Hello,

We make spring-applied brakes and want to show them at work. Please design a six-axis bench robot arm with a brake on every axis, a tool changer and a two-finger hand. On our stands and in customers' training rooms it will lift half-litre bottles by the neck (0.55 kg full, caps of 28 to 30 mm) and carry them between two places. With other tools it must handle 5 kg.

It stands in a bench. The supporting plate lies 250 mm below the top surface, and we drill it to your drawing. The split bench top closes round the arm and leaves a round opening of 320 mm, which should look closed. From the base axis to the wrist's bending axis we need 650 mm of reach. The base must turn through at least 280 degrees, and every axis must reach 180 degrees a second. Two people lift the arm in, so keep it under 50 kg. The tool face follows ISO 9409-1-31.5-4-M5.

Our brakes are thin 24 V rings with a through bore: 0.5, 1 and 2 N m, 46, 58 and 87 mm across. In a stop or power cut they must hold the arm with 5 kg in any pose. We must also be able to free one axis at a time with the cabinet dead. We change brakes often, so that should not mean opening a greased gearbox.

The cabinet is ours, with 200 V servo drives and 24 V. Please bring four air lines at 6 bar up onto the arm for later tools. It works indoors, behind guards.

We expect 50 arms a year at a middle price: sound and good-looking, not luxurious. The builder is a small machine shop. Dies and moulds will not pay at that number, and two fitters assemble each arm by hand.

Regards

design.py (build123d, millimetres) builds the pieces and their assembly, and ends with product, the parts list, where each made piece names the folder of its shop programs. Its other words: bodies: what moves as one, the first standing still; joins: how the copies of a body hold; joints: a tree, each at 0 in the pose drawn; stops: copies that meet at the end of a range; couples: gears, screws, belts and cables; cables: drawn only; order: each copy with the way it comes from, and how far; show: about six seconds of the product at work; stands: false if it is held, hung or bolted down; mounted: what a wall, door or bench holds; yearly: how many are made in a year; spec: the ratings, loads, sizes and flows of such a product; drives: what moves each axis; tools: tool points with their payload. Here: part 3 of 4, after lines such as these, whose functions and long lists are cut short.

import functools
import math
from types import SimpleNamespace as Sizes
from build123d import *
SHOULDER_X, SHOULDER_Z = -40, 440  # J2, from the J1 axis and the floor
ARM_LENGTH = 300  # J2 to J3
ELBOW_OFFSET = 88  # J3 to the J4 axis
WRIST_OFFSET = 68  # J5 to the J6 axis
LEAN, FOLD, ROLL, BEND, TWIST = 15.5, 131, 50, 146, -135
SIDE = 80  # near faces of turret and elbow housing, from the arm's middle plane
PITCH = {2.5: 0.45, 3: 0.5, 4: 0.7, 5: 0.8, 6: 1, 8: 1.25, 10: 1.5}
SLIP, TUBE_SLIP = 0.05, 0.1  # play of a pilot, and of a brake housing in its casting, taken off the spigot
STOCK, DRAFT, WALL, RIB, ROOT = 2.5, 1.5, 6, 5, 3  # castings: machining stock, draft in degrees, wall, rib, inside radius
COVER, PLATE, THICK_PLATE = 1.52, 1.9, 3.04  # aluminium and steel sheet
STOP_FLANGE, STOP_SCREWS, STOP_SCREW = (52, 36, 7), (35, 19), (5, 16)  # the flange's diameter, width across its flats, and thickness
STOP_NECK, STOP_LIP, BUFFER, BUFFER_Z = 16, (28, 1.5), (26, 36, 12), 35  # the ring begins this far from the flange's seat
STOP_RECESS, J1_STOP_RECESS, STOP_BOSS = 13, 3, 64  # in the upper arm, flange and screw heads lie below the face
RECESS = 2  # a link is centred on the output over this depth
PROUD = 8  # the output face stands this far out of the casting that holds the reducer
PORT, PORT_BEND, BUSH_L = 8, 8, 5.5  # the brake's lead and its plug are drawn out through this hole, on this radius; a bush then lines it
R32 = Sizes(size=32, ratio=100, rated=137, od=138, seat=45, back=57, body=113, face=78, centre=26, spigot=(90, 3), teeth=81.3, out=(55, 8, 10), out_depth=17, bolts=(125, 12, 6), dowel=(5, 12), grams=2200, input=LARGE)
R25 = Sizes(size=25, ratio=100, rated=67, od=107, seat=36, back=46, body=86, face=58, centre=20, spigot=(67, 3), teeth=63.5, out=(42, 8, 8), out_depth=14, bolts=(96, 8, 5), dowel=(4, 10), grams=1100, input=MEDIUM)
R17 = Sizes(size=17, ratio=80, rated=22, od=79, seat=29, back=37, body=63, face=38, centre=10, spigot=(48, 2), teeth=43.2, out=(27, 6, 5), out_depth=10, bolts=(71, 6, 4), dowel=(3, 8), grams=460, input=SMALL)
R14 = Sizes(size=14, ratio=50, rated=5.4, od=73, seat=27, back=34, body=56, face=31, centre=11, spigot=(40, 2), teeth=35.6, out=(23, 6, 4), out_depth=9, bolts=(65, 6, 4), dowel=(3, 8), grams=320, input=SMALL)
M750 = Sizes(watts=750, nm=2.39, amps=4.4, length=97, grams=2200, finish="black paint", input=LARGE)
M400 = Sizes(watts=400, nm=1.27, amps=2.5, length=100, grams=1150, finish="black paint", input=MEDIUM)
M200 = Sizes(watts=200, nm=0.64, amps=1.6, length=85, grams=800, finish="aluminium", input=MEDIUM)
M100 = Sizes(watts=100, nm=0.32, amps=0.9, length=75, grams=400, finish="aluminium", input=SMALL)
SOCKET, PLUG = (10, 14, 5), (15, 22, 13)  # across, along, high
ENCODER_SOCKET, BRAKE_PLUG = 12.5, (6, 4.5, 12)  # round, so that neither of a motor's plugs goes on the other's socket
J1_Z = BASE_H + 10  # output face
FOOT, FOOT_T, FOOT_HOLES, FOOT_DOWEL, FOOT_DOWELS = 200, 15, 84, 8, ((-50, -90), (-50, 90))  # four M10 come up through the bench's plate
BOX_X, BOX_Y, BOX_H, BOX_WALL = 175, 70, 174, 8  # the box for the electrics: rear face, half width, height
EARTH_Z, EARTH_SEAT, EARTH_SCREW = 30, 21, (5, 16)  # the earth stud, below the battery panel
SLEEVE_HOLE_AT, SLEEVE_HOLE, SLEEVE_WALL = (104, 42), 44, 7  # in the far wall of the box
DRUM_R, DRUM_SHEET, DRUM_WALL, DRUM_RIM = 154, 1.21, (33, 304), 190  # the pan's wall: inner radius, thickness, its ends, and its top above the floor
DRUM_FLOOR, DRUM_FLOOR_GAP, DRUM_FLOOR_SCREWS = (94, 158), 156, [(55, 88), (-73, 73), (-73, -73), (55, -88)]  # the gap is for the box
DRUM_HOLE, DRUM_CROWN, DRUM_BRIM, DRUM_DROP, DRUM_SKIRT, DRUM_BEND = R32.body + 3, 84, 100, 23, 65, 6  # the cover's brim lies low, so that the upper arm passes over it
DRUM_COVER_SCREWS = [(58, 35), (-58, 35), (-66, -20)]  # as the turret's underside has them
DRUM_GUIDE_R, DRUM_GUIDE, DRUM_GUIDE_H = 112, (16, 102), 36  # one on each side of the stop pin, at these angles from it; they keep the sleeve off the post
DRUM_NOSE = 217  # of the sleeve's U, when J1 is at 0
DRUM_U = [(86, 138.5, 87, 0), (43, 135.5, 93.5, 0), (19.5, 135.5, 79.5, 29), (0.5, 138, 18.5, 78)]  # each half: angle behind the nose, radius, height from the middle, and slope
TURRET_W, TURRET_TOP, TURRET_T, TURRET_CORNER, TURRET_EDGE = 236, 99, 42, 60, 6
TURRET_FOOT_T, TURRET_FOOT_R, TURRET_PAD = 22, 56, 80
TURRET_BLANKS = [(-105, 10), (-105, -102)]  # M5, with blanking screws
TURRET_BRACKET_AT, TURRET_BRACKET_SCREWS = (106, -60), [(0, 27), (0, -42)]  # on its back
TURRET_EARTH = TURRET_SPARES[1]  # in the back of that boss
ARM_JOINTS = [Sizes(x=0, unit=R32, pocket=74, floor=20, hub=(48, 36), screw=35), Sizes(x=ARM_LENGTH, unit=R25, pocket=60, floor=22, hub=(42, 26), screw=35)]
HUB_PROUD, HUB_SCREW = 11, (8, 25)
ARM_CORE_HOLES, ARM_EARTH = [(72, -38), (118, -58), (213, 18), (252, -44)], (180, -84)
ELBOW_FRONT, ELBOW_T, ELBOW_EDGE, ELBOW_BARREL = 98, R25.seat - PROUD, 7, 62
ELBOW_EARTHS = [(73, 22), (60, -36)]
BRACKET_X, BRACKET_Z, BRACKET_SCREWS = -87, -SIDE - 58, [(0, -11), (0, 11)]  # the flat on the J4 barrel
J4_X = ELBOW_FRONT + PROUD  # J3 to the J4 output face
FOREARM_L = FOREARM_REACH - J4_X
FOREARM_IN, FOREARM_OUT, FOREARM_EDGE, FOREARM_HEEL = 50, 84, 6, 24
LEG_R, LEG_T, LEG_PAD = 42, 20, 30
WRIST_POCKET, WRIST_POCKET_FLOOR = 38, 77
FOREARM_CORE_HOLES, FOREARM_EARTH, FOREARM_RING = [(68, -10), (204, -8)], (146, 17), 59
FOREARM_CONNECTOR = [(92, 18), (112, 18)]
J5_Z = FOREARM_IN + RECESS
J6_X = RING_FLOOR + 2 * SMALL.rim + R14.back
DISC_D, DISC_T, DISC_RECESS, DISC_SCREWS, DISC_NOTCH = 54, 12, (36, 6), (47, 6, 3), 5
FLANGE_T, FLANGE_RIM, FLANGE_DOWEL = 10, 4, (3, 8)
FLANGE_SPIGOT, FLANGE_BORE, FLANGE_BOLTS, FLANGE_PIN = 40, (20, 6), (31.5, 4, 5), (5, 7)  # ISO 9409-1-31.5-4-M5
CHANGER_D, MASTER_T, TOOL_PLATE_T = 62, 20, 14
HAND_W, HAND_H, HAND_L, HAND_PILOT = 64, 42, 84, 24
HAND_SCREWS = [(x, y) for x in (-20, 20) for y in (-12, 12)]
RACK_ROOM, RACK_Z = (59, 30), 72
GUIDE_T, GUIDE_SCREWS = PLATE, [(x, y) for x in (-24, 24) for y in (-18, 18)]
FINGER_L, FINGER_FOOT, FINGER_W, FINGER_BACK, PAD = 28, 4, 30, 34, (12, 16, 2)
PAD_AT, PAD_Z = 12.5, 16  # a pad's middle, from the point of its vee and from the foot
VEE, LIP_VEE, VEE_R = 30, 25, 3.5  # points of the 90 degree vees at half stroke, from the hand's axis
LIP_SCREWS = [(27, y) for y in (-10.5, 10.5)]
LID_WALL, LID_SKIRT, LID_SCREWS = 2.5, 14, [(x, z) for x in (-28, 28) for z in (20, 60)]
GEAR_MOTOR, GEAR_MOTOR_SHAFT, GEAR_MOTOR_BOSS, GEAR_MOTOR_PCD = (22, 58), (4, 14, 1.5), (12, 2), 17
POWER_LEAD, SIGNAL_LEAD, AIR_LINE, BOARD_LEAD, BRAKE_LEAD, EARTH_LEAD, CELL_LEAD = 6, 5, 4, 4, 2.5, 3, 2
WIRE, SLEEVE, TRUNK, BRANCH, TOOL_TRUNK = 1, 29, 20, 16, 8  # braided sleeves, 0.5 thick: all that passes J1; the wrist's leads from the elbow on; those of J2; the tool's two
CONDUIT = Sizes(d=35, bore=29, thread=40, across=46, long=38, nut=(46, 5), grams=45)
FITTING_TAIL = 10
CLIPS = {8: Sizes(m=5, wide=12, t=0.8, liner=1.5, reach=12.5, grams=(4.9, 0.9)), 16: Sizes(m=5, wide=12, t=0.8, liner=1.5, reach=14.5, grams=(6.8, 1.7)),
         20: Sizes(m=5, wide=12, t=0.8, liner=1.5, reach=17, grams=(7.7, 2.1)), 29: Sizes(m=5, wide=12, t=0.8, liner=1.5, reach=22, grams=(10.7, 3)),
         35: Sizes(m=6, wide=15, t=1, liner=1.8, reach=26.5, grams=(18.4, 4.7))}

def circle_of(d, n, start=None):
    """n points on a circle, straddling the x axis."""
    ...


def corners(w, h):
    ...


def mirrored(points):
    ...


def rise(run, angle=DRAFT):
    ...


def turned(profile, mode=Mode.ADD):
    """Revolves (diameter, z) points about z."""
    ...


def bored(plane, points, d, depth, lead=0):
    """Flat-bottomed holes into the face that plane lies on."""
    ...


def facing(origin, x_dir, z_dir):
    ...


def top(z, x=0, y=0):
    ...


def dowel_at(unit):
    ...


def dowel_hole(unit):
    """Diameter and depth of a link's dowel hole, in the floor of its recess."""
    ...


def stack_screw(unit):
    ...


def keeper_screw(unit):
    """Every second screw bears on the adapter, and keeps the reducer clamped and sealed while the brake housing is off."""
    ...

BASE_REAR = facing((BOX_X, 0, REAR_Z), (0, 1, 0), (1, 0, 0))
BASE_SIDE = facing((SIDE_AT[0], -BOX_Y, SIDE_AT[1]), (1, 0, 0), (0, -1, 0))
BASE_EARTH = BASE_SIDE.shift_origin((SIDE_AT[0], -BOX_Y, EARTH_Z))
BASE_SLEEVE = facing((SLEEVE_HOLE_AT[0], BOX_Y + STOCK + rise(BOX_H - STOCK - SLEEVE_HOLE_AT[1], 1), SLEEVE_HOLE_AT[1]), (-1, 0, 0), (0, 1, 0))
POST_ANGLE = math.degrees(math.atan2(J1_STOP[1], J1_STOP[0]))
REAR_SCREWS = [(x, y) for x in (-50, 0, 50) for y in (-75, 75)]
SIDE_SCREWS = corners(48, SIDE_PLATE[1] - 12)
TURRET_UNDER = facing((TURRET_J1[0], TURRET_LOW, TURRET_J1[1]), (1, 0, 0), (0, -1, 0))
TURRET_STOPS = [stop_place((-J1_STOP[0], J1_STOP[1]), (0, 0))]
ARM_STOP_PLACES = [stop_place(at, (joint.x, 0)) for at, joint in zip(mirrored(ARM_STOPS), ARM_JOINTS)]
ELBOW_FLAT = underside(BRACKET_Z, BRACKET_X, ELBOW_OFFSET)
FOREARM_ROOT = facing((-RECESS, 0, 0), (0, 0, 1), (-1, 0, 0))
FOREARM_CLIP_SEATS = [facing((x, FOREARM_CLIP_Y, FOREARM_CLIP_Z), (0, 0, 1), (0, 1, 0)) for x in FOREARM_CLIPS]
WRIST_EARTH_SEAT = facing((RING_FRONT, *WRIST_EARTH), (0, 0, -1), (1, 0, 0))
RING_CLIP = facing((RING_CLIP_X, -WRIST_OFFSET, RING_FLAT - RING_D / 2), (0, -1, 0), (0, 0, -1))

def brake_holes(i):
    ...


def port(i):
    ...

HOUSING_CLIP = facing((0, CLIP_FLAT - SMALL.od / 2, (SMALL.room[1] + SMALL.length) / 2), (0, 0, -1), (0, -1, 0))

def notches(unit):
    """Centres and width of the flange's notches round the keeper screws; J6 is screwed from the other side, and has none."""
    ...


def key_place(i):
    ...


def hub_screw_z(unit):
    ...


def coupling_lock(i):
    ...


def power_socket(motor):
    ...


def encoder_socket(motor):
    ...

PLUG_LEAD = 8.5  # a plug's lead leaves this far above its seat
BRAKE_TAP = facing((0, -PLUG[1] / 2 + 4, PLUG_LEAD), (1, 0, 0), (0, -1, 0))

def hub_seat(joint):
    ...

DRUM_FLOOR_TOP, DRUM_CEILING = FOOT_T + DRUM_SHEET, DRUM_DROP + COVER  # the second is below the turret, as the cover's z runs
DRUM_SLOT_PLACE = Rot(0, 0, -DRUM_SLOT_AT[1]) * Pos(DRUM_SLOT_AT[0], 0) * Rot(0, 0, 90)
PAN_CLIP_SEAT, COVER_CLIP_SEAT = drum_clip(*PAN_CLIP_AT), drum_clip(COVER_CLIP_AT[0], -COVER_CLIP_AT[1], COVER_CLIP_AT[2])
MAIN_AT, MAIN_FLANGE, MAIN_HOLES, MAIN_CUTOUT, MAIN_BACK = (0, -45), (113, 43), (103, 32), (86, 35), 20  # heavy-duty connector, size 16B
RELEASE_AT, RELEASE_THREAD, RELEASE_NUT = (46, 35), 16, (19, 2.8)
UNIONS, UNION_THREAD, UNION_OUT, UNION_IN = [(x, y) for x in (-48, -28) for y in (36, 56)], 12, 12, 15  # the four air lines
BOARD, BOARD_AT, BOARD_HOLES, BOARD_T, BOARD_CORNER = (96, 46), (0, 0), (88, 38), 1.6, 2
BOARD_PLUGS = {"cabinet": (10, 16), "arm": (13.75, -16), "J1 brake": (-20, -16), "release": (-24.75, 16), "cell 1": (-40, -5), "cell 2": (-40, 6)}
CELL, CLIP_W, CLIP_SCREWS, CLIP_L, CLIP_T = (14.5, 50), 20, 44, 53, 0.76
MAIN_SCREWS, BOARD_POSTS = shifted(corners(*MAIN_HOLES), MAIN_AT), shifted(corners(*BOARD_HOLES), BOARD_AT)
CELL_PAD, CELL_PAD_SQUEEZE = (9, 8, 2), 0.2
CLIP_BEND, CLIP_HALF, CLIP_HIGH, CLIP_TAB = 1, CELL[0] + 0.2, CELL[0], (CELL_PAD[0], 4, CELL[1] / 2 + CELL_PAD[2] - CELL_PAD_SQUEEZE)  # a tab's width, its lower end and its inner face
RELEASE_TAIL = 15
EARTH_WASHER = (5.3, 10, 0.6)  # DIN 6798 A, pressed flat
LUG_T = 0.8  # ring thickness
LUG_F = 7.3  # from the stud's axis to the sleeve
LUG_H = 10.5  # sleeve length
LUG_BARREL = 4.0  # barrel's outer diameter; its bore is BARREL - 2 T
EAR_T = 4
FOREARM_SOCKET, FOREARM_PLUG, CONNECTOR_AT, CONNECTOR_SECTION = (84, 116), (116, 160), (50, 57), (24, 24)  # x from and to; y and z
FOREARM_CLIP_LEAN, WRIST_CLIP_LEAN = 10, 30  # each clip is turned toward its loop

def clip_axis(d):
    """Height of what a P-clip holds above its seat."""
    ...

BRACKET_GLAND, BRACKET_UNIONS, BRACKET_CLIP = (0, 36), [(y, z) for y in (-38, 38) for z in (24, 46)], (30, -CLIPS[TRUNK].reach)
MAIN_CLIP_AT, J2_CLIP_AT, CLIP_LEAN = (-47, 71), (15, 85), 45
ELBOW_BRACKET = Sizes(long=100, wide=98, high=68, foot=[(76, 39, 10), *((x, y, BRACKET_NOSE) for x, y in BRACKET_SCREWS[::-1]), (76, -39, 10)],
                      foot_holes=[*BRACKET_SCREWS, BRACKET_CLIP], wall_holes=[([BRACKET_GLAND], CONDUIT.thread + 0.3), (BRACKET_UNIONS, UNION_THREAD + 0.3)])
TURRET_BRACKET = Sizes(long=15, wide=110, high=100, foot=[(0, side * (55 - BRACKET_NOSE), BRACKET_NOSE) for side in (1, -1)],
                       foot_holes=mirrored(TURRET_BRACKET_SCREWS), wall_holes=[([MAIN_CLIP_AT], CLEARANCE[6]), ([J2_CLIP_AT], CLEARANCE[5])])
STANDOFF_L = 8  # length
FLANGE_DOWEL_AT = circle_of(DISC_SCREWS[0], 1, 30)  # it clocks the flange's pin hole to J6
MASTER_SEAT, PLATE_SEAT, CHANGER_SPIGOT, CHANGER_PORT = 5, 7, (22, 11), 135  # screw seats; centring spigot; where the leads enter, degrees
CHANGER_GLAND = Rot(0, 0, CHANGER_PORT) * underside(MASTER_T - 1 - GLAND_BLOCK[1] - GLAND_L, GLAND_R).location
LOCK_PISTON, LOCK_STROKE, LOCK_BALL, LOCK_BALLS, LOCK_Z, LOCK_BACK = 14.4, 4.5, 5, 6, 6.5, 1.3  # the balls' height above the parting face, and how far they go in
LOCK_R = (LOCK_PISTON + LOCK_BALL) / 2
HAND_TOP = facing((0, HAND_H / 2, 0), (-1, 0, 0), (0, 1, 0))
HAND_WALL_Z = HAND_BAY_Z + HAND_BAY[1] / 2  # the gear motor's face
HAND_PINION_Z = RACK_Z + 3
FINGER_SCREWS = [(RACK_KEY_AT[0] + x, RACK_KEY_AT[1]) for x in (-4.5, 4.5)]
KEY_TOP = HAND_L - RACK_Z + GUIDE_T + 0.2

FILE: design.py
def make_gear_motor():
    (d, long), (boss, high) = GEAR_MOTOR, GEAR_MOTOR_BOSS
    with BuildPart() as part:
        turned([(0, -long), (d - 3, -long), (d - 1, 1 - long), (d - 1, -22), (d, -22), (d, 0), (boss - SLIP, 0), (boss - SLIP, high), (GEAR_MOTOR_SHAFT[0] + 0.1, high), (GEAR_MOTOR_SHAFT[0] + 0.1, -6), (0, -6)])
        bored(top(0), circle_of(GEAR_MOTOR_PCD, 2, 0), 2.5, 5)
    return part.part


def make_gear_motor_shaft():
    d, long, flat = GEAR_MOTOR_SHAFT
    with BuildPart() as part:
        turned([(0, -5.9), (d, -5.9), (d, long - 0.3), (d - 0.6, long), (0, long)])
        with Locations((flat, 0, HAND_PINION_Z - HAND_WALL_Z)):
            Box(d, d, long, align=(Align.MIN, Align.CENTER, Align.MIN), mode=Mode.SUBTRACT)
    return part.part


NEAR = Rot(90, 0, 0)  # x to the right, y up, z toward the viewer
J3_AT = Pos(SHOULDER_X + ARM_LENGTH * math.sin(math.radians(LEAN)), 0, SHOULDER_Z + ARM_LENGTH * math.cos(math.radians(LEAN)))
TURRET = Pos(SHOULDER_X, TURRET_T - SIDE, SHOULDER_Z) * NEAR
ARM = Pos(SHOULDER_X, RECESS - PROUD - SIDE, SHOULDER_Z) * NEAR * Rot(0, 0, 90 - LEAN)
ELBOW = J3_AT * Pos(0, -SIDE, 0) * NEAR * Rot(0, 0, FOLD - 90 - LEAN)
FOREARM = ELBOW * Pos(-J4_X, ELBOW_OFFSET, -SIDE) * Rot(-ROLL, 0, 0) * Rot(0, 0, 180)
WRIST = FOREARM * Pos(FOREARM_L, 0, 0) * Rot(0, 0, BEND)
DISC = WRIST * facing((J6_X - RECESS, -WRIST_OFFSET, 0), (0, 1, 0), (1, 0, 0)).location
FLANGE = DISC * Pos(0, 0, DISC_T)
MASTER = FLANGE * Pos(0, 0, FLANGE_T)
HAND = MASTER * Pos(0, 0, MASTER_T + TOOL_PLATE_T)
REAR, PANEL = BASE_REAR.location, BASE_SIDE.location
FLIP, WORLD = Rot(180, 0, 0), Location()
# Each joint: its reducer, its motor, the frames of housing and output, and the bodies that these belong to
JOINTS = {
    "J1": Sizes(unit=R32, motor=M750, at=Pos(0, 0, J1_Z) * FLIP * Rot(0, 0, -90), out=TURRET * TURRET_UNDER.offset(-RECESS).location, held="base", turned="turret", sunk=True),
    "J2": Sizes(unit=R32, motor=M750, at=TURRET * Pos(0, 0, TURRET_T + PROUD) * FLIP, out=ARM * Pos(0, 0, RECESS) * FLIP, held="turret", turned="upper arm", sunk=False),
    "J3": Sizes(unit=R25, motor=M400, at=ELBOW * Pos(0, 0, PROUD) * FLIP * Rot(0, 0, -90), out=ARM * Pos(ARM_LENGTH, 0, RECESS) * FLIP, held="elbow", turned="upper arm", sunk=False),
    "J4": Sizes(unit=R25, motor=M200, at=ELBOW * facing((-J4_X, ELBOW_OFFSET, -SIDE), (0, 0, -1), (1, 0, 0)).location, out=FOREARM * FOREARM_ROOT.offset(-RECESS).location, held="elbow", turned="forearm", sunk=False),
    "J5": Sizes(unit=R17, motor=M100, at=WRIST * Pos(0, 0, J5_Z) * FLIP * Rot(0, 0, -90), out=FOREARM * Pos(FOREARM_L, 0, J5_Z) * FLIP, held="wrist", turned="forearm", sunk=False),
    "J6": Sizes(unit=R14, motor=M100, at=WRIST * facing((J6_X, -WRIST_OFFSET, 0), (0, 0, -1), (-1, 0, 0)).location, out=DISC * Pos(0, 0, RECESS) * FLIP, held="wrist", turned="flange", sunk=True),
}
places, bodies, joins = {}, {"base": []}, []
# All screws and set screws go in with medium thread locker, which no join names
# "press" is true of dowels, core plugs, clinch nuts, lead bushes, lip seals and inner rings (m5). An outer ring lies in H7 under the brake's flange, and a plug is latched


def point(frame, *at):
    return [round(v, 3) for v in (frame * Pos(*at)).position]


def way(frame, *along):
    return [round(v, 6) for v in ((frame * Pos(*along)).position - frame.position).normalized()]


def put(piece, place, body):
    """Adds a copy and gives its name."""
    places.setdefault(piece, []).append(place)
    bodies.setdefault(body, []).append(name := f"{piece}-{len(places[piece])}")
    return name


def step(copies, frame=None, along=(0, 0, 1), travel=40):
    return {"put": [copies] if isinstance(copies, str) else copies} | ({"from": way(frame, *along), "travel": travel} if frame is not None else {})


def group(name, steps, *coming):
    return [{"group": name, "steps": steps}, step("@" + name, *coming)]


def screw_name(m, long, standard="ISO4762"):
    return f"{ {'ISO4762': 'Screw', 'ISO7380': 'Button screw', 'ISO4026': 'Set screw'}[standard]} M{m}x{long}"


def screwed(frame, points, m, long, body, standard="ISO4762", travel=None):
    """Screws whose heads bear on frame's plane, and the step that puts them in."""
    return step([put(screw_name(m, long, standard), frame * Pos(x, y), body) for x, y in points], frame, travel=travel or long + 10)


def pressed(piece, place, body, into):
    joins.append([name := put(piece, place, body), into, "press"])
    return name


def drive(name):
    """Places a joint's drive and gives the steps that build it into its casting."""
    j = JOINTS[name]
    u, i, size, body, rotor = j.unit, j.unit.input, j.unit.size, j.held, name + " rotor"
    back, ahead, behind = j.at * Pos(0, 0, u.back), (0, 0, -1), (0, 0, 1)
    face = back * Pos(0, 0, i.length)
    seat = i.seat - i.bearing[3]
    j.output, j.flexspline = put(f"Reducer {size} output", j.out, j.turned), put(f"Reducer {size} flexspline", j.out, j.turned)
    reducer = [put(f"Reducer {size} circular spline", j.at, body), j.output, j.flexspline]
    j.wave = put(f"Reducer {size} wave generator", j.at, rotor)
    adapter_copy, shaft = put(f"Adapter {size}", back, body), put(f"Input shaft {i.name}", back, rotor)
    rings = [pressed(f"Bearing {i.bearing[0]} inner ring", back * Pos(0, 0, seat), rotor, shaft), pressed(f"Bearing {i.bearing[0]} outer ring", back * Pos(0, 0, seat), body, adapter_copy)]
    brake = [put(f"Brake {i.name} {part}", back * Pos(0, 0, i.seat), rotor if part == "disc" else body) for part in ("coil", "armature", "disc")]
    radial = lambda r, z: back * facing((0, r, z), (1, 0, 0), (0, 1, 0)).location
    shaft_set = [step(shaft), step(rings, back, ahead, 60), step(put(f"Circlip {i.bearing[1]}", back * Pos(0, 0, seat - i.circlip[1]), rotor), back, ahead, 50)]
    input_set = [step(adapter_copy), step(pressed(f"Lip seal {i.seal[0]}", back * Pos(0, 0, i.seal_z), body, adapter_copy), back), *group(name + " shaft", shaft_set, back, behind, 60),
                 step(brake, back, behind, 60), screwed(back * Pos(0, 0, i.seat + i.brake.length), brake_holes(i), *i.brake.screw, body),
                 step(put(f"Key {i.key[0]}x{i.key[1]}", back * key_place(i).location, rotor), back, (1, 0, 0), 80), step(j.wave, back, ahead),
                 screwed(radial(i.nose[0] / 2 + i.hub_screw[1], hub_screw_z(u) - u.back), [(0, 0)], *i.hub_screw, rotor, "ISO4026", 80)]
    o_ring, housing = put(f"O-ring {u.spigot[0]}", back * Pos(0, 0, 0.385 * i.cord), body), put(f"Brake housing {size}", back, body)
    bolts = circle_of(*u.bolts[:2])
    if j.sunk:  # lowered into a pocket from the output's side
        steps = [step(housing, back, ahead, 160), *group(name + " input", input_set, back, ahead, 160), step(o_ring, back, ahead, 90), step(reducer, back, ahead, 90), screwed(j.at * Pos(0, 0, u.seat) * FLIP, bolts, *stack_screw(u), body, travel=90)]
    else:
        steps = [step(reducer, back, behind, 180), step(o_ring, back, behind, 180), *group(name + " input", input_set, back, behind, 180), screwed(back * Pos(0, 0, i.rim), notches(u)[0], *keeper_screw(u), body, travel=150),
                 step(housing, back, behind, 180), screwed(back * Pos(0, 0, 2 * i.rim), bolts[::2], *stack_screw(u), body, travel=150)]
    kind = f"Motor {j.motor.watts} W"
    case, j.stator, j.rotor, encoder = (put(f"{kind} {part}", face, rotor if part == "rotor" else body) for part in ("case", "stator", "rotor", "encoder"))
    motor_set = [step([case, j.stator, j.rotor, encoder]), step([put(f"Coupling {i.name} {part}", back, rotor) for part in ("hub", "disc")], back, ahead),
                 screwed(back * coupling_lock(i).offset(i.coupling.lock[1]).location, [(0, 0)], *i.coupling.lock, rotor, "ISO4026")]
    j.port, j.power, j.signal = back * port(i).location, face * power_socket(j.motor).location, face * encoder_socket(j.motor).location
    j.tap, plug = j.power * BRAKE_TAP.location, pressed("Motor plug", j.power, body, case)
    steps += [step(pressed("Lead bush", j.port, body, housing), j.port, travel=10), *group(name + " motor", motor_set, back, behind, 200 if name == "J1" else 60),
              screwed(face * Pos(0, 0, i.flange), circle_of(i.pcd, 4), *i.screw, body, travel=130 if name == "J1" else 100),
              step(plug, j.power, travel=12), step(pressed("Brake plug", j.tap, body, plug), j.tap, travel=8), step(pressed("Encoder plug", j.signal, body, encoder), j.signal, travel=12)]
    return steps


def dowelled(name, link):
    """A joint's dowel is pressed into the loose link, over an anvil; the output screws later draw it into the reducer, whose bearing takes no press."""
    j = JOINTS[name]
    return step(pressed("Dowel {}x{}".format(*j.unit.dowel), j.out * Pos(*dowel_at(j.unit)[0], -dowel_hole(j.unit)[1]), j.turned, link), j.out, travel=15)


def link_screws(name, grip, long):
    j = JOINTS[name]
    return screwed(j.out * Pos(0, 0, -grip) * FLIP, circle_of(*j.unit.out[:2]), j.unit.out[2], long, j.turned)


def ringed(name, piece, grip, thick, long):
    """A clamp ring and the output screws through it."""
    seat = JOINTS[name].out * Pos(0, 0, -grip) * FLIP
    return [step(put(piece, seat, JOINTS[name].turned), seat, travel=15), link_screws(name, grip + thick, long)]


def buffered(plane, stops, deep, body):
    """Stop pins with their screws; each ring is then drawn over its pin's lip."""
    seats = [plane * Pos(*at, -deep) * Rot(0, 0, turn) for at, turn in stops]
    return [s for seat in seats for s in (step(put("Stop pin", seat, body), seat, travel=20), screwed(seat * Pos(0, 0, STOP_FLANGE[2]), corners(*STOP_SCREWS), *STOP_SCREW, body, travel=60),
                                          step(put("Buffer", seat * Pos(0, 0, BUFFER_Z), body), seat, travel=20))]


def plugged(frame, points, body, into):
    return step([pressed("Core plug", frame * Pos(x, y), body, into) for x, y in points], frame, (0, 0, -1), 12)


def clipped(d, seat, body, on_sheet=0, thin=False):
    """A P-clip whose screw stands at the seat's origin, and the frame of what it holds; behind a sheet of this thickness it has a nut."""
    c = CLIPS[d]
    at, under = seat * Pos(-c.reach, 0, 0), seat * Pos(0, 0, -on_sheet) * FLIP
    steps = [step([put(f"P-clip {d} {part}", at, body) for part in ("band", "liner")], seat, travel=30), screwed(seat * Pos(0, 0, 2 * c.t), [(0, 0)], c.m, 8 if thin else 12 if on_sheet > PLATE else 10, body)]
    return steps + ([step(put(f"{'Thin nut' if thin else 'Nut'} M{c.m}", under, body), under, travel=15)] if on_sheet else []), at * Pos(0, 0, clip_axis(d))


def bonded(frame, points, body):
    """Screws of a painted sheet, each over a washer that bites through the paint."""
    return [step([put("Earth washer", frame * Pos(*p), body) for p in points], frame, travel=15), screwed(frame * Pos(0, 0, EARTH_WASHER[2]), points, 5, 10, body, "ISO7380")]


def earthed(seat, body):
    """An earth lug on a screw of its own, over a washer that bites through the paint; its lead leaves along the lug's x."""
    lug = seat * Pos(0, 0, EARTH_WASHER[2])
    return [step(put("Earth washer", seat, body), seat, travel=15), step([put(piece, lug, body) for piece in ("Earth lug", "Earth lug sleeve")], seat, travel=15),
            screwed(lug * Pos(0, 0, LUG_T), [(0, 0)], 5, 10, body)]


def through_wall(piece, nut, frame, thick, points, body):
    """Fittings that go through a plate, whose back is frame's plane, and their lock nuts."""
    return [step([put(piece, frame * Pos(*p, thick), body) for p in points], frame), step([put(nut, frame * Pos(*p) * FLIP, body) for p in points], frame * FLIP, travel=25)]


# ---------------------------------------------------------------- base
inside, back_of_panel = REAR * FLIP, PANEL * FLIP
connector_plate = put("Connector plate", REAR, "base")
BOARD_PLACE = inside * Pos(BOARD_AT[0], -BOARD_AT[1], STANDOFF_L)
plate_set = [step(connector_plate), step([pressed("Clinch nut M4", inside * Pos(*p), "base", connector_plate) for p in mirrored(MAIN_SCREWS)], inside),
             step([put("Standoff", inside * Pos(*p), "base") for p in mirrored(BOARD_POSTS)], inside), screwed(REAR * Pos(0, 0, PLATE), BOARD_POSTS, 3, 5, "base", "ISO7380", 60),
             step(put("Main connector", REAR * Pos(*MAIN_AT, PLATE), "base"), REAR), screwed(REAR * Pos(0, 0, PLATE + 4), MAIN_SCREWS, 4, 10, "base", travel=60),
             *through_wall("Release socket", "Lock nut M16", REAR, PLATE, [RELEASE_AT], "base"), *through_wall("Air union", "Union nut", REAR, PLATE, UNIONS, "base"),
             step(put("Board", BOARD_PLACE, "base"), inside), screwed(BOARD_PLACE * Pos(0, 0, BOARD_T), corners(*BOARD_HOLES), 3, 5, "base", "ISO7380", 40)]
battery_panel = put("Battery panel", PANEL, "base")
CELLS = [back_of_panel * Pos(side * CELL[0] / 2, 0, CELL[0] / 2) * Rot(90, 0, 0) for side in (-1, 1)]
cells, cell_clip = [put("Cell", place, "base") for place in CELLS], put("Cell clip", back_of_panel, "base")
cell_pads = [put("Cell pad", back_of_panel * facing((0, side * CLIP_TAB[2], CLIP_TAB[1] + CELL_PAD[1] / 2), (1, 0, 0), (0, -side, 0)).location, "base") for side in (-1, 1)]
joins += [[cell_pad, cell_clip, "glue"] for cell_pad in cell_pads]
panel_set = [step(battery_panel), *(step(cell, back_of_panel) for cell in cells), *group("cell clip", [step(cell_clip), step(cell_pads, PANEL)], back_of_panel),
             screwed(PANEL * Pos(0, 0, PLATE), circle_of(CLIP_SCREWS, 2, 0), 3, 6, "base", "ISO7380"),
             step([put("Nut M3", back_of_panel * Pos(x, y, CLIP_T), "base") for x, y in circle_of(CLIP_SCREWS, 2, 0)], back_of_panel)]
EARTH_WALL, EARTH_NUT = BOX_WALL - 3 + rise(EARTH_Z + STOCK + 5, 1), 4.7
EARTH = BASE_EARTH.location * Pos(0, 0, -EARTH_WALL) * Rot(0, 180, 0)  # on the wall's inside
earth_set = [screwed(BASE_EARTH.location, [(0, 0)], *EARTH_SCREW, "base"), step(put("Nut M5", EARTH, "base"), EARTH, travel=20),
             step([put(piece, EARTH * Pos(0, 0, EARTH_NUT), "base") for piece in ("Earth lug", "Earth lug sleeve")], EARTH, travel=20), step(put("Nut M5", EARTH * Pos(0, 0, EARTH_NUT + LUG_T), "base"), EARTH, travel=20)]
PAN, GROMMET_AT = Pos(0, 0, DRUM_FLOOR_TOP), BASE_SLEEVE.location * Rot(-1, 0, 0) * Pos(0, 0, -SLEEVE_WALL)
drum_floor, drum_wall = put("Drum floor", Pos(0, 0, FOOT_T), "base"), put("Drum wall", PAN * Rot(0, 0, DRUM_WALL[0]), "base")
joins.append([drum_wall, drum_floor, "weld"])  # TIG stitches, on the outside
pan_clip, PAN_CLIP = clipped(SLEEVE, PAN * PAN_CLIP_SEAT, "base", DRUM_SHEET)
order = [step(put("Base", WORLD, "base")), *earth_set, *drive("J1"), *group("drum pan", [step(drum_floor), step(drum_wall, WORLD), *pan_clip], WORLD, (0, 0, 1), 260), *bonded(PAN, DRUM_FLOOR_SCREWS, "base"),
         step(put("Grommet", GROMMET_AT, "base"), GROMMET_AT, (0, 0, -1), 15),
         *group("connector plate", plate_set, REAR), screwed(REAR * Pos(0, 0, PLATE), REAR_SCREWS, 4, 8, "base", "ISO7380", 60),
         *group("battery panel", panel_set, PANEL, (0, 0, 1), 70), screwed(PANEL * Pos(0, 0, PLATE), SIDE_SCREWS, 4, 8, "base", "ISO7380", 60)]

# ---------------------------------------------------------------- turret
TURRET_BACK = TURRET * FLIP
UNDER, TURRET_LUG = TURRET * TURRET_UNDER.location, TURRET_BACK * Pos(*mirrored([TURRET_EARTH])[0]) * Rot(0, 0, 90)
CEILING = UNDER * Pos(0, 0, DRUM_CEILING)
drum_cover = put("Drum cover", UNDER, "turret")
drum_guides = [put("Drum guide", CEILING * Rot(0, 0, 180 - POST_ANGLE + start), "turret") for start in (DRUM_GUIDE[0], -DRUM_GUIDE[1])]
joins += [[guide, drum_cover, "weld"] for guide in drum_guides]  # TIG stitches, on the side away from the sleeve
cover_clip, COVER_CLIP = clipped(SLEEVE, CEILING * COVER_CLIP_SEAT, "turret", COVER)
cover_set = [step(drum_cover), step(drum_guides, UNDER), step(put("Edge trim", UNDER * Pos(0, 0, DRUM_DROP) * DRUM_SLOT_PLACE, "turret"), UNDER, (0, 0, -1), 10), *cover_clip]
turret = put("Turret", TURRET, "turret")
turret_set = [step(turret), dowelled("J1", turret), *buffered(UNDER, TURRET_STOPS, J1_STOP_RECESS, "turret"), screwed(TURRET * Pos(0, 0, TURRET_T), TURRET_BLANKS, 5, 8, "turret", "ISO7380"), *earthed(TURRET_LUG, "turret"),
              *group("drum cover", cover_set, UNDER, (0, 0, 1), 60), *bonded(UNDER * Pos(0, 0, COVER), DRUM_COVER_SCREWS, "turret")]
TURRET_ANGLE = TURRET_BACK * Pos(*mirrored([TURRET_BRACKET_AT])[0])
on_wall = lambda at: TURRET_ANGLE * Plane.YZ.offset(TURRET_BRACKET.long + THICK_PLATE).location * Pos(*at) * Rot(0, 0, 180 + CLIP_LEAN)
(main_clip, MAIN_CLIP), (j2_clip, J2_CLIP) = clipped(CONDUIT.d, on_wall(MAIN_CLIP_AT), "turret", THICK_PLATE), clipped(BRANCH, on_wall(J2_CLIP_AT), "turret", THICK_PLATE)
order += [*group("turret", turret_set, WORLD, (0, 0, 1), 80), *ringed("J1", "Turret ring", TURRET_FOOT_T - RECESS, THICK_PLATE, 35), *drive("J2"),
          *group("turret bracket", [step(put("Turret bracket", TURRET_ANGLE, "turret")), *main_clip, *j2_clip], TURRET_BACK),
          screwed(TURRET_ANGLE * Pos(0, 0, THICK_PLATE), TURRET_BRACKET.foot_holes, 5, 12, "turret")]

# ---------------------------------------------------------------- upper arm
ARM_BACK = ARM * FLIP
upper_arm, ARM_LUG = put("Upper arm", ARM, "upper arm"), ARM_BACK * Pos(*mirrored([ARM_EARTH])[0]) * Rot(0, 0, 20)
arm_set = [step(upper_arm), dowelled("J2", upper_arm), dowelled("J3", upper_arm), plugged(ARM, ARM_CORE_HOLES, "upper arm", upper_arm), *buffered(ARM_BACK, ARM_STOP_PLACES, STOP_RECESS, "upper arm"), *earthed(ARM_LUG, "upper arm")]


def arm_joint(name, joint, side):
    floor = ARM * Pos(joint.x, 0, joint.floor)
    return [step(put(side + " ring", floor, "upper arm"), ARM), link_screws(name, joint.floor + PLATE - RECESS, joint.screw), step(put(side + " hub", floor, "upper arm"), ARM),
            screwed(floor * Pos(0, 0, hub_seat(joint)), [(0, 0)], *HUB_SCREW, "upper arm")]


order += [*group("upper arm", arm_set, ARM), *arm_joint("J2", ARM_JOINTS[0], "Shoulder")]

# ---------------------------------------------------------------- elbow
ELBOW_BACK = ELBOW * Pos(0, 0, -ELBOW_T) * FLIP
BRACKET, ELBOW_LUGS = ELBOW * ELBOW_FLAT.location, [ELBOW_BACK * Pos(*p) * Rot(0, 0, turn) for p, turn in zip(mirrored(ELBOW_EARTHS), (-90, 90))]
BRACKET_BACK = BRACKET * Plane.YZ.offset(ELBOW_BRACKET.long).location
elbow_clip, ELBOW_CLIP = clipped(TRUNK, BRACKET * Pos(*BRACKET_CLIP, THICK_PLATE) * Rot(0, 0, -90), "elbow", THICK_PLATE, thin=True)
bracket_set = [step(put("Elbow bracket", BRACKET, "elbow")), *through_wall("Conduit fitting", "Conduit lock nut", BRACKET_BACK, THICK_PLATE, [BRACKET_GLAND], "elbow"),
               *through_wall("Air union", "Union nut", BRACKET_BACK, THICK_PLATE, BRACKET_UNIONS, "elbow"), *elbow_clip]
elbow_set = [step(put("Elbow housing", ELBOW, "elbow")), *(s for lug in ELBOW_LUGS for s in earthed(lug, "elbow")), *drive("J4"), *drive("J3"),
             *group("bracket", bracket_set, BRACKET), screwed(BRACKET * Pos(0, 0, THICK_PLATE), BRACKET_SCREWS, 5, 12, "elbow")]
order += [*group("elbow", elbow_set, ARM_BACK, (0, 0, 1), 80), *arm_joint("J3", ARM_JOINTS[1], "Elbow")]

# ---------------------------------------------------------------- forearm
FOREARM_BACK = FOREARM * Pos(0, 0, FOREARM_IN) * FLIP
forearm, forearm_socket, FOREARM_LUG = put("Forearm", FOREARM, "forearm"), put("Forearm socket", FOREARM, "forearm"), FOREARM_BACK * Pos(*mirrored([FOREARM_EARTH])[0]) * Rot(0, 0, 180)
forearm_set = [step(forearm), dowelled("J4", forearm), dowelled("J5", forearm),
               plugged(FOREARM * Pos(0, 0, FOREARM_IN), FOREARM_CORE_HOLES, "forearm", forearm), *earthed(FOREARM_LUG, "forearm"), step(forearm_socket, FOREARM_BACK, travel=110),
               screwed(FOREARM_BACK * Pos(0, 0, EAR_T), mirrored(FOREARM_CONNECTOR), 4, 10, "forearm"), step(pressed("Forearm plug", FOREARM, "forearm", forearm_socket), FOREARM, (1, 0, 0), 15)]
(socket_clip, SOCKET_CLIP), (plug_clip, PLUG_CLIP) = (clipped(TRUNK, FOREARM * seat.location * Rot(0, 0, side * FOREARM_CLIP_LEAN), "forearm") for side, seat in zip((-1, 1), FOREARM_CLIP_SEATS))
order += [*group("forearm", forearm_set + socket_clip + plug_clip, FOREARM, (1, 0, 0)), *ringed("J4", "Forearm ring", LEG_T, PLATE, 35)]

# ---------------------------------------------------------------- wrist
(wrist_clip, WRIST_CLIP), (tool_clip, TOOL_CLIP) = clipped(TRUNK, JOINTS["J5"].at * Pos(0, 0, R17.back) * HOUSING_CLIP.location * Rot(0, 0, WRIST_CLIP_LEAN), "wrist"), clipped(TOOL_TRUNK, WRIST * RING_CLIP.location, "wrist")
WRIST_LUG = WRIST * WRIST_EARTH_SEAT.location
order += [*group("wrist", [step(put("Wrist body", WRIST, "wrist")), *earthed(WRIST_LUG, "wrist"), *drive("J5"), *drive("J6"), *wrist_clip, *tool_clip], FOREARM_BACK, (0, 0, 1), 40),
          step(put("Wrist ring", FOREARM * Pos(FOREARM_L, 0, WRIST_POCKET_FLOOR), "forearm"), FOREARM), link_screws("J5", WRIST_POCKET_FLOOR + PLATE - J5_Z, 35)]

# ---------------------------------------------------------------- flange, changer and hand
output_disc, tool_flange = put("Output disc", DISC, "flange"), put("Tool flange", FLANGE, "flange")
PARTING = MASTER * Pos(0, 0, MASTER_T)
master, piston = put("Changer master", MASTER, "flange"), put("Changer piston", PARTING, "flange")
balls = {put("Changer ball", PARTING * Pos(x, y, LOCK_Z), "flange"): (x, y) for x, y in circle_of(2 * LOCK_R, LOCK_BALLS, 0)}
unlocked = {piston: [LOCK_STROKE * v for v in way(MASTER, 0, 0, -1)]} | {ball: [LOCK_BACK * v for v in way(MASTER, -x, -y, 0)] for ball, (x, y) in balls.items()}
disc_set = [step(output_disc), dowelled("J6", output_disc), step(pressed("Dowel 3x8", FLANGE * Pos(*FLANGE_DOWEL_AT[0], FLANGE_RIM - 1 - FLANGE_DOWEL[1]), "flange", output_disc), DISC)]
flange_set = [step(tool_flange), step(pressed("Dowel 5x12", FLANGE * Pos(FLANGE_BOLTS[0] / 2, 0, FLANGE_T - FLANGE_PIN[1]), "flange", tool_flange), DISC)]
order += [*group("output disc", disc_set, DISC), link_screws("J6", DISC_T - DISC_RECESS[1] - RECESS, 12),
          *group("tool flange", flange_set, DISC), screwed(FLANGE * Pos(0, 0, FLANGE_RIM), circle_of(*DISC_SCREWS[:2], 0), 3, 10, "flange"), step([master, piston, *balls], DISC),
          screwed(MASTER * Pos(0, 0, MASTER_SEAT), circle_of(*FLANGE_BOLTS[:2]), 5, 12, "flange", travel=40)]
GEAR_MOTOR_AT, JAWS = HAND * Pos(0, 0, HAND_WALL_Z), {"left jaw": HAND * Pos(0, 0, RACK_Z), "right jaw": HAND * Pos(0, 0, RACK_Z) * Rot(0, 0, 180)}
gear_motor = [put("Gear motor", GEAR_MOTOR_AT, "flange"), put("Gear motor shaft", GEAR_MOTOR_AT, "pinion")]
hand_set = [step(put("Hand body", HAND, "flange")), step(gear_motor, HAND, (0, 0, -1), HAND_L),
            screwed(HAND * Pos(0, 0, RACK_Z), circle_of(GEAR_MOTOR_PCD, 2, 0), 2.5, 8, "flange", travel=30), step(put("Pinion", HAND * Pos(0, 0, HAND_PINION_Z), "pinion"), HAND),
            step([put("Rack", place, jaw) for jaw, place in JAWS.items()], HAND), step(put("Guide plate", HAND * Pos(0, 0, HAND_L), "flange"), HAND), screwed(HAND * Pos(0, 0, HAND_L + GUIDE_T), GUIDE_SCREWS, 2.5, 8, "flange")]
for jaw, place in JAWS.items():
    foot = place * Pos(0, 0, KEY_TOP)
    finger = put("Finger", foot, jaw)
    pads = [put("Finger pad", foot * Pos(VEE, 0, PAD_Z) * Rot(0, 0, side * 135) * facing((PAD_AT, 0, 0), (1, 0, 0), (0, side, 0)).location, jaw) for side in (-1, 1)]
    joins += [[pad, finger, "glue"] for pad in pads]
    hand_set += [step(finger, HAND), screwed(foot * Pos(0, 0, FINGER_FOOT), FINGER_SCREWS, 3, 10, jaw, travel=40), step(pads, HAND),
                 step(put("Finger lip", foot * Pos(0, 0, FINGER_L), jaw), HAND), screwed(foot * Pos(0, 0, FINGER_L + PLATE), LIP_SCREWS, 3, 8, jaw, "ISO7380")]
TOOL_PLATE = HAND * Pos(0, 0, -TOOL_PLATE_T)
hand_set += [step(put("Hand lid", HAND, "flange"), HAND, (0, 1, 0)), screwed(HAND * HAND_TOP.offset(LID_WALL).location, LID_SCREWS, 3, 8, "flange", "ISO7380"),
             step(put("Changer plate", TOOL_PLATE, "flange"), HAND, (0, 0, -1)), screwed(HAND * Pos(0, 0, -PLATE_SEAT) * FLIP, HAND_SCREWS, 4, 12, "flange")]
joins.append(["Pinion-1", gear_motor[1], "glue"])
order += [{"group": "hand", "steps": hand_set}, step("@hand", HAND, travel=15) | {"aside": unlocked}]


# ================================================================ the harness
# The cabinet is left out; all that follows comes in at the main connector, whose contacts bear 10 A.
# Earth goes to the base's stud, to every motor, and to a lug on each of turret, upper arm, elbow housing, forearm and wrist body: no link is earthed through a bearing.
# 200 V, three phases and earth from six servo drives, which limit the current to the joint's peak torque; each motor has its power lead:
#   J1 and J2 4.4 A (8.8 A peak, 1 mm2), J3 2.5 A (4.4 A peak, 0.5 mm2), J4 1.6 A (2 A peak), J5 and J6 0.9 A (2.2 A peak; 0.35 mm2).
# 24 V 2.6 A from the stop circuit, through the board's fuse and blocking diodes to the brakes, each switched by its 100 V output in the cabinet: J1 and J2 0.54 A, J3 and J4 0.48 A, J5 and J6 0.28 A.
#   J1's pair has its own lead from the board; the others join the power leads behind the main connector. Each brake's own lead is plugged into its motor's plug.
#   A 50 V suppressor lies across each coil, so that its current is gone and the brake shut in about 20 ms.
# 24 V 1.5 A from a hand-held box with its own supply, on poles 7 and 8 (0 V) of the release socket, through a second fuse and diode to the same brakes; neither supply can feed the other.
#   Each of its hold-to-run buttons switches that supply on and joins one coil's return to 0 V: it frees the arm while the stop is pressed or the cabinet is off.
# 5 V 0.15 A and one data pair from each drive to its encoder, in the signal leads; the two cells add 3.6 V through the board's resistors and diodes.
# 24 V 1.5 A in the tool power lead, and nine wires in the tool signal lead, for the changer's release coil and the hand's gear motor, which has its own driver.
#   This rail is fused in the cabinet and stays on at a stop; if it fails, the changer's spring keeps its lock and the gear motor's brake the grip. Plus, minus and data cross the changer by its contacts, which are not drawn
# The stop button and the guard switch give a stop of category 1: the drives slow down, the brakes' 24 V is cut, and then both torque-off inputs of every drive.
# Four air lines for other tools run from the unions on the base to those on the elbow.
# The air lines are drawn on the axis of sleeve and conduit; the other leads inside these are not drawn
FRAMES = {"base": WORLD, "turret": TURRET, "upper arm": ARM, "elbow": ELBOW, "forearm": FOREARM, "wrist": WRIST}
WAYS = {
    "grommet": [("base", 106, 70, 41)],
    "slot": [("turret", 137, -217, -120), ("turret", 143, -213, -111)],
    "arm loop": [("turret", 240, 85, -288), ("upper arm", 154, -213, -342), ("upper arm", 325, -261, -386), ("elbow", 223, 12, -262), ("elbow", 191, 45, -228)],
    "J4 loop": [("elbow", -101, 80, -159), ("elbow", -127, 59, -164), ("elbow", -149, 7, -156), ("elbow", -135, -66, -99), ("forearm", 25, 185, -57), ("forearm", -25, 156, 25), ("forearm", -15, 91, 50)],
    "J5 loop": [("forearm", 229, 55, 26), ("forearm", 243, 65, -19), ("forearm", 232, 73, -62), ("forearm", 203, 68, -104), ("wrist", 108, 37, -148), ("wrist", 47, 88, -168), ("wrist", -29, 71, -118)],
    "J6 loop": [("wrist", 97, -91, -55), ("wrist", 102, -128, -55), ("wrist", 57, -172, -22), ("wrist", 49, -120, 20)],
    "earth loop": [("elbow", 29, -82, -90), ("elbow", 22, -85, -100), ("upper arm", 213, -107, -64), ("upper arm", 215, -108, -58)],
    "J1 power": [("base", 122, -16, 25)],
    "J1 signal": [("base", 83, 4, 22)],
    "J1 brake": [("base", 114, -8, 44)],
    "J2 power": [("turret", 98, -65, -158)],
    "J2 signal": [("turret", 77, -48, -163)],
    "J3 power": [("elbow", -17, 65, -226), ("elbow", 20, 29, -219)],
    "J3 signal": [("elbow", -15, 65, -217), ("elbow", 25, 46, -241)],
    "J4 power": [("elbow", 17, 161, -141), ("elbow", 77, 147, -154)],
    "J4 signal": [("elbow", -7, 160, -149), ("elbow", 50, 160, -98)],
    "J5 power": [("wrist", -43, -76, -62), ("wrist", -13, -47, -112)],
    "J5 signal": [("wrist", 29, -39, -69)],
    "J6 power": [("wrist", -81, -71, -24), ("wrist", -78, -88, -12)],
    "J6 signal": [("wrist", -53, -63, -44), ("wrist", -72, -103, -35)],
    "tool": [("wrist", -21, -51, -39)],
    "base earth": [("base", 109, -23, 37)],
    "elbow earth": [("elbow", 1, 34, -136), ("elbow", 36, 50, -86)],
    "forearm earth": [("forearm", 101, 17, 28)],
    "turret earth": [("turret", 61, -120, -99), ("turret", 59, -124, -61)],
    "wrist earth": [("wrist", 11, -38, -48), ("wrist", 52, -23, -32)],
    "board in": [("base", 139, -9, 60)],
    "board out": [("base", 138, -7, 80)],
    "release": [("base", 142, 3, 124)],
    "cell 1": [("base", 139, -38, 129)],
    "cell 2": [("base", 135, -47, 64)],
    "air 1 in base": [("base", 115, -34, 120), ("base", 102, 1, 80)],
    "air 2 in base": [("base", 128, -11, 114), ("base", 108, 10, 78)],
    "air 3 in base": [("base", 118, -5, 108), ("base", 127, 22, 75)],
    "air 4 in base": [("base", 137, -17, 95), ("base", 122, 16, 71)],
    "air 1": [("elbow", -39, 93, -171), ("elbow", -64, 118, -151), ("elbow", -29, 126, -145)],
    "air 2": [("elbow", -27, 86, -183), ("elbow", -55, 85, -203), ("elbow", -36, 121, -206)],
    "air 3": [("elbow", -43, 90, -204)],
    "air 4": [("elbow", -27, 70, -183)],
}
LEADS = {"tool": TOOL_TRUNK, **{f"{name} power": POWER_LEAD for name in JOINTS}, **{f"{name} signal": SIGNAL_LEAD for name in JOINTS}, **dict.fromkeys(("earth", "turret earth", "wrist earth"), EARTH_LEAD)}
# How the leads lie at the ends of the sleeves and in the conduit's fitting, from the middle of the bore
IN_TRUNK = {"tool": (1, -4.5), "J5 signal": (-6, -1), "J5 power": (-3.5, 4.5), "J6 power": (3, 5), "J6 signal": (6.5, 0), "wrist earth": (-5, -5.5)}
IN_BRANCH = {"J2 power": (-4, 0), "J2 signal": (4.5, 0), "turret earth": (0, -5.5)}
IN_CONDUIT = {**{lead: (x, y - 5) for lead, (x, y) in IN_TRUNK.items()}, "J3 power": (8.5, 6.5), "J3 signal": (11, 0.5), "J4 power": (-8.5, 5.5), "J4 signal": (-11.5, 0), "earth": (11.5, -4.5),
              "air 1": (-2.5, 5.5), "air 2": (-3, 11), "air 3": (3, 11), "air 4": (2.5, 6)}
IN_SLEEVE = {"tool": (2, 3), "J2 power": (7, -3), "J2 signal": (6.5, -9), "J3 power": (-4, 10), "J3 signal": (8, 8), "J4 power": (2.5, 10.5), "J4 signal": (10.5, 2),
             "J5 power": (-5.5, 3), "J5 signal": (-5, -3), "J6 power": (0.5, -5.5), "J6 signal": (-2.5, -11), "earth": (12, -2.5), "turret earth": (2, -10.5), "wrist earth": (-11.5, 4),
             "air 1": (-7.5, -9), "air 2": (-10.5, -4.5), "air 3": (-9, 7.5), "air 4": (-11, 0)}
SLEEVE_START = Pos(111, 47, 45) * Rot(0, 0, 5) * Rot(-101, 0, 0) * Rot(0, 0, 90)  # in the box
MAIN_BUNDLE = (4, 2)  # the middle of the sleeve's leads on the back of the main connector
FORK, BRANCH_OFF, CONDUIT_START = ((161, -176, -66), (2, 21, 16)), (-2, 10, 5), 22  # place and direction on the turret; the direction of J2's branch; the conduit's mouth, ahead of its clip
PAST_CLIP, EARTH_COLOUR, AIR_COLOUR = 12, "#8fb020 plastic", "#3a78d8 plastic"
cables = []


def port_of(body, frame, at, along):
    return [body, point(frame, *at), way(frame, *along)]


def inward(port):
    return [*port[:2], [-v for v in port[2]]]


def lay(d, *stations, finish="black rubber"):
    """A cable from port to port; between them it follows the named ways, each point on the arc through its neighbours."""
    run = [p for s in stations for p in ([[body, point(FRAMES[body], *at)] for body, *at in WAYS[s]] if isinstance(s, str) else [s])]
    for before, here, after in zip(run, run[1:], run[2:]):
        if len(here) == 2:
            a, b = Vector(here[1]) - Vector(before[1]), Vector(after[1]) - Vector(here[1])
            here.append([round(v, 4) for v in (a * b.length ** 2 + b * a.length ** 2).normalized()])
    cables.append({"d": d, "finish": finish, "through": run})


def jacket(lead):
    return EARTH_COLOUR if lead.endswith("earth") else "black rubber"


def held_in(body, clip, sense):
    """A cable's way through a P-clip."""
    return [port_of(body, clip, (0, sense * y, 0), (0, sense, 0)) for y in (-PAST_CLIP / 2, PAST_CLIP / 2)]


def round_drum():
    """The sleeve's way from clip to clip: along the pan's floor, up through its U, and back under the cover."""
    middle = (PAN_CLIP.position.Z + COVER_CLIP.position.Z) / 2
    on = lambda body, back, r, z, slope: port_of(body, Rot(0, 0, DRUM_NOSE - back) * Pos(r, 0, middle + z) * Rot(slope, 0, 0), (0, 0, 0), (0, 1, 0))
    return [*(on("base", back, r, -z, slope) for back, r, z, slope in DRUM_U), *(on("turret", back, r, z, 180 - slope) for back, r, z, slope in DRUM_U[::-1])]


# Ports, each facing out of what it belongs to
ELBOW_FITTING = BRACKET_BACK * Pos(*BRACKET_GLAND, THICK_PLATE)
at_main = lambda x, y: port_of("base", REAR, (MAIN_AT[0] + x, MAIN_AT[1] + y, PLATE - MAIN_BACK), (0, 0, -1))
at_board = lambda plug: port_of("base", BOARD_PLACE, (*BOARD_PLUGS[plug], BOARD_T), (0, 0, 1))
at_base = lambda lead: port_of("base", SLEEVE_START, (*mirrored([IN_SLEEVE[lead]])[0], 0), (0, 0, -1))
at_elbow = lambda lead: port_of("elbow", ELBOW_FITTING, (*IN_CONDUIT[lead], -FITTING_TAIL), (0, 0, -1))
at_lug = lambda body, seat, under=EARTH_WASHER[2]: port_of(body, seat, (LUG_F + LUG_H, 0, under + LUG_BARREL / 2), (1, 0, 0))
at_forearm = lambda x: port_of("forearm", FOREARM, (x, *CONNECTOR_AT), (1, 0, 0))
at_plug = lambda j, plug, x=0: port_of(j.held, plug, (x, PLUG[1] / 2, PLUG_LEAD), (0, 1, 0))
before_clip = lambda body, clip, at=(0, 0): port_of(body, clip, (-at[0], PAST_CLIP, at[1]), (0, -1, 0))
past_clip = lambda body, clip, at=(0, 0): port_of(body, clip, (at[1], -PAST_CLIP, at[0]), (0, -1, 0))

elbow_mouth = [port_of("elbow", ELBOW_FITTING, (0, 0, z), (0, 0, -1)) for z in (CONDUIT.long, FITTING_TAIL)]
sleeve_start, conduit_start = port_of("base", SLEEVE_START, (0, 0, 0), (0, 0, 1)), port_of("turret", MAIN_CLIP, (0, CONDUIT_START, 0), (0, -1, 0))
fork = port_of("turret", TURRET, *FORK)  # J2's leads and the turret's earth leave the sleeve here
SLEEVE_WAY = ["grommet", *held_in("base", PAN_CLIP, -1), *round_drum(), *held_in("turret", COVER_CLIP, -1), "slot", fork]
CONDUIT_WAY = [conduit_start, *held_in("turret", MAIN_CLIP, -1), "arm loop", elbow_mouth[0]]
lay(SLEEVE, sleeve_start, *SLEEVE_WAY)
lay(CONDUIT.bore - 1, fork, conduit_start)
lay(CONDUIT.d, *CONDUIT_WAY, elbow_mouth[1])
lay(BRANCH, port_of("turret", TURRET, FORK[0], BRANCH_OFF), held_in("turret", J2_CLIP, -1)[0], past_clip("turret", J2_CLIP))
lay(TRUNK, before_clip("elbow", ELBOW_CLIP), held_in("elbow", ELBOW_CLIP, -1)[1], "J4 loop", *held_in("forearm", SOCKET_CLIP, 1), at_forearm(FOREARM_SOCKET[0]))
lay(TRUNK, at_forearm(FOREARM_PLUG[1]), *held_in("forearm", PLUG_CLIP, 1), "J5 loop", held_in("wrist", WRIST_CLIP, -1)[0], past_clip("wrist", WRIST_CLIP))
lay(TOOL_TRUNK, past_clip("wrist", WRIST_CLIP, IN_TRUNK["tool"]), "tool", *held_in("wrist", TOOL_CLIP, -1), "J6 loop", port_of("flange", MASTER * CHANGER_GLAND, (0, 0, 0), (0, 0, -1)))
SOURCES = {"J1 power": at_main(-18, -10), "J1 signal": at_main(-8, -13)}
for lead, (x, y) in IN_SLEEVE.items():
    if lead in LEADS:
        lay(LEADS[lead], at_main(MAIN_BUNDLE[0] + y, MAIN_BUNDLE[1] - x), inward(at_base(lead)), finish=jacket(lead))
for lead, at in IN_TRUNK.items():
    lay(LEADS[lead], at_elbow(lead), before_clip("elbow", ELBOW_CLIP, at), finish=jacket(lead))
SOURCES |= {lead: at_elbow(lead) for lead in IN_CONDUIT} | {lead: past_clip("turret", J2_CLIP, place) for lead, place in IN_BRANCH.items()}
SOURCES |= {lead: past_clip("wrist", WRIST_CLIP, place) for lead, place in IN_TRUNK.items()}
for name, j in JOINTS.items():
    for d, plug, lead in ((POWER_LEAD, j.power, name + " power"), (SIGNAL_LEAD, j.signal, name + " signal")):
        lay(d, SOURCES[lead], lead, inward(at_plug(j, plug)))
    lay(BRAKE_LEAD, port_of(j.held, j.port, (0, PORT_BEND, -BUSH_L - PORT_BEND), (0, -1, 0)), *(port_of(j.held, j.port, (0, 0, z), (0, 0, 1)) for z in (-BUSH_L, 2)),
        port_of(j.held, j.port, (0, -PORT_BEND - 2, PORT_BEND + 4), (0, -1, 0)), port_of(j.held, j.tap, (0, 0, BRAKE_PLUG[2]), (0, 0, -1)))
lay(BRAKE_LEAD, at_board("J1 brake"), "J1 brake", inward(at_plug(JOINTS["J1"], JOINTS["J1"].power, 5)))
lay(SIGNAL_LEAD, at_main(-24, 8), "board in", inward(at_board("cabinet")))
lay(BOARD_LEAD, at_board("arm"), "board out", inward(at_main(-12, 8)))
lay(BOARD_LEAD, at_board("release"), "release", port_of("base", REAR, (*RELEASE_AT, PLATE - RELEASE_TAIL), (0, 0, 1)))
for k, place in enumerate(CELLS, 1):
    lay(CELL_LEAD, port_of("base", place, (0, 0, (-1) ** (k + 1) * CELL[1] / 2), (0, 0, (-1) ** (k + 1))), f"cell {k}", inward(at_board(f"cell {k}")))
for start, between, end in ((at_main(-30, -10), "base earth", at_lug("base", EARTH, EARTH_NUT)), (at_elbow("earth"), "elbow earth", at_lug("elbow", ELBOW_LUGS[0])),
                            (SOURCES["turret earth"], "turret earth", at_lug("turret", TURRET_LUG)),
                            (at_lug("elbow", ELBOW_LUGS[1]), "earth loop", at_lug("upper arm", ARM_LUG)), (SOURCES["wrist earth"], "wrist earth", at_lug("wrist", WRIST_LUG)),
                            (port_of("forearm", FOREARM, (FOREARM_CONNECTOR[0][0], CONNECTOR_AT[0], CONNECTOR_AT[1] - CONNECTOR_SECTION[1] / 2), (0, 0, -1)), "forearm earth", at_lug("forearm", FOREARM_LUG))):
    lay(EARTH_LEAD, start, between, inward(end), finish=EARTH_COLOUR)
AIR_WAYS = [(1, 0), (3, 1), (2, 3), (0, 2)]  # which union on the base leads to which on the elbow
for k, (low, high) in enumerate(AIR_WAYS, 1):
    lay(AIR_LINE, port_of("base", REAR, (*UNIONS[low], PLATE - UNION_IN), (0, 0, -1)), f"air {k} in base", inward(at_base(f"air {k}")), *SLEEVE_WAY, *CONDUIT_WAY,
        at_elbow(f"air {k}"), f"air {k}", port_of("elbow", BRACKET_BACK, (*BRACKET_UNIONS[high], THICK_PLATE - UNION_IN), (0, 0, 1)), finish=AIR_COLOUR)
for x, y in corners(5, 5):  # the hand's supply and its two data wires
    lay(WIRE, port_of("flange", HAND, (x, y, 2), (0, 0, 1)), port_of("flange", GEAR_MOTOR_AT, (x, y, -GEAR_MOTOR[1]), (0, 0, 1)))

# ================================================================ the product
TURQUOISE = "#1ea9c6 paint"
MADE = {
    ("aluminium A356", "#262c48 paint"): ["Base"],
    ("aluminium A356", TURQUOISE): ["Turret", "Upper arm", "Elbow housing", "Forearm", "Wrist body"],
    ("aluminium 5052-H32", "black paint"): ["Drum cover", "Drum guide"],
    ("aluminium 5052-H32", "#262c48 paint"): ["Drum floor", "Drum wall"],
    ("aluminium 6061-T6", "aluminium"): [*(f"{kind} {u.size}" for kind in ("Adapter", "Brake housing") for u in (R32, R25, R17, R14)), "Hand body", "Finger"],
    ("alloy steel 42CrMo4", "steel"): ["Input shaft large", "Input shaft medium", "Input shaft small", "Pinion"],
    ("mild steel S235", "blackened steel"): ["Stop pin"],
    ("stainless steel 303", "stainless steel"): ["Shoulder hub", "Elbow hub", "Output disc", "Tool flange"],
    ("stainless steel 304", "stainless steel"): ["Turret ring", "Shoulder ring", "Elbow ring", "Forearm ring", "Wrist ring", "Guide plate", "Finger lip", "Connector plate", "Battery panel", "Cell clip", "Turret bracket", "Elbow bracket"],
    ("brass C360", "brass"): ["Rack"],
    ("PA12", "#4a68d8 paint"): ["Hand lid"],
    ("rubber NBR", "black rubber"): ["Finger pad", "Cell pad"],
    ("FR4", "green"): ["Board"],
}
pieces = {name: {"folder": name.lower().replace(" ", "_"), "material": material, "finish": finish} for (material, finish), names in MADE.items() for name in names}


def buy(piece, name, material, finish, grams, **more):
    pieces[piece] = {"bought": name, "material": material, "finish": finish, "grams": round(grams, 1), **more}


def thread(m, start, end, male=False, pitch=None):
    return {"male": male, "d": m, "pitch": pitch or PITCH[m], "from": list(start), "to": list(end)}


for u in (R32, R25, R17, R14):
    name, i = f"strain wave reducer, light housed unit {u.size} with crossed roller bearing, {u.ratio} to 1, {u.rated} N m", u.input
    buy(f"Reducer {u.size} circular spline", name, "alloy steel in aluminium", "aluminium", 0.6 * u.grams)
    buy(f"Reducer {u.size} output", name, "bearing steel", "bright steel", 0.21 * u.grams, threads=[thread(u.out[2], (x, y, 0), (x, y, u.out_depth)) for x, y in circle_of(*u.out[:2])])
    buy(f"Reducer {u.size} flexspline", name, "alloy steel", "grey steel", 0.06 * u.grams)
    buy(f"Reducer {u.size} wave generator", name, "bearing steel", "bright steel", 0.13 * u.grams, threads=[thread(i.hub_screw[0], (0, i.hub / 2, hub_screw_z(u)), (0, i.nose[0] / 2, hub_screw_z(u)))])
    pieces[f"O-ring {u.spigot[0]}"] = {"bought": f"ORING {u.spigot[0]}x{i.cord}", "material": "rubber NBR"}
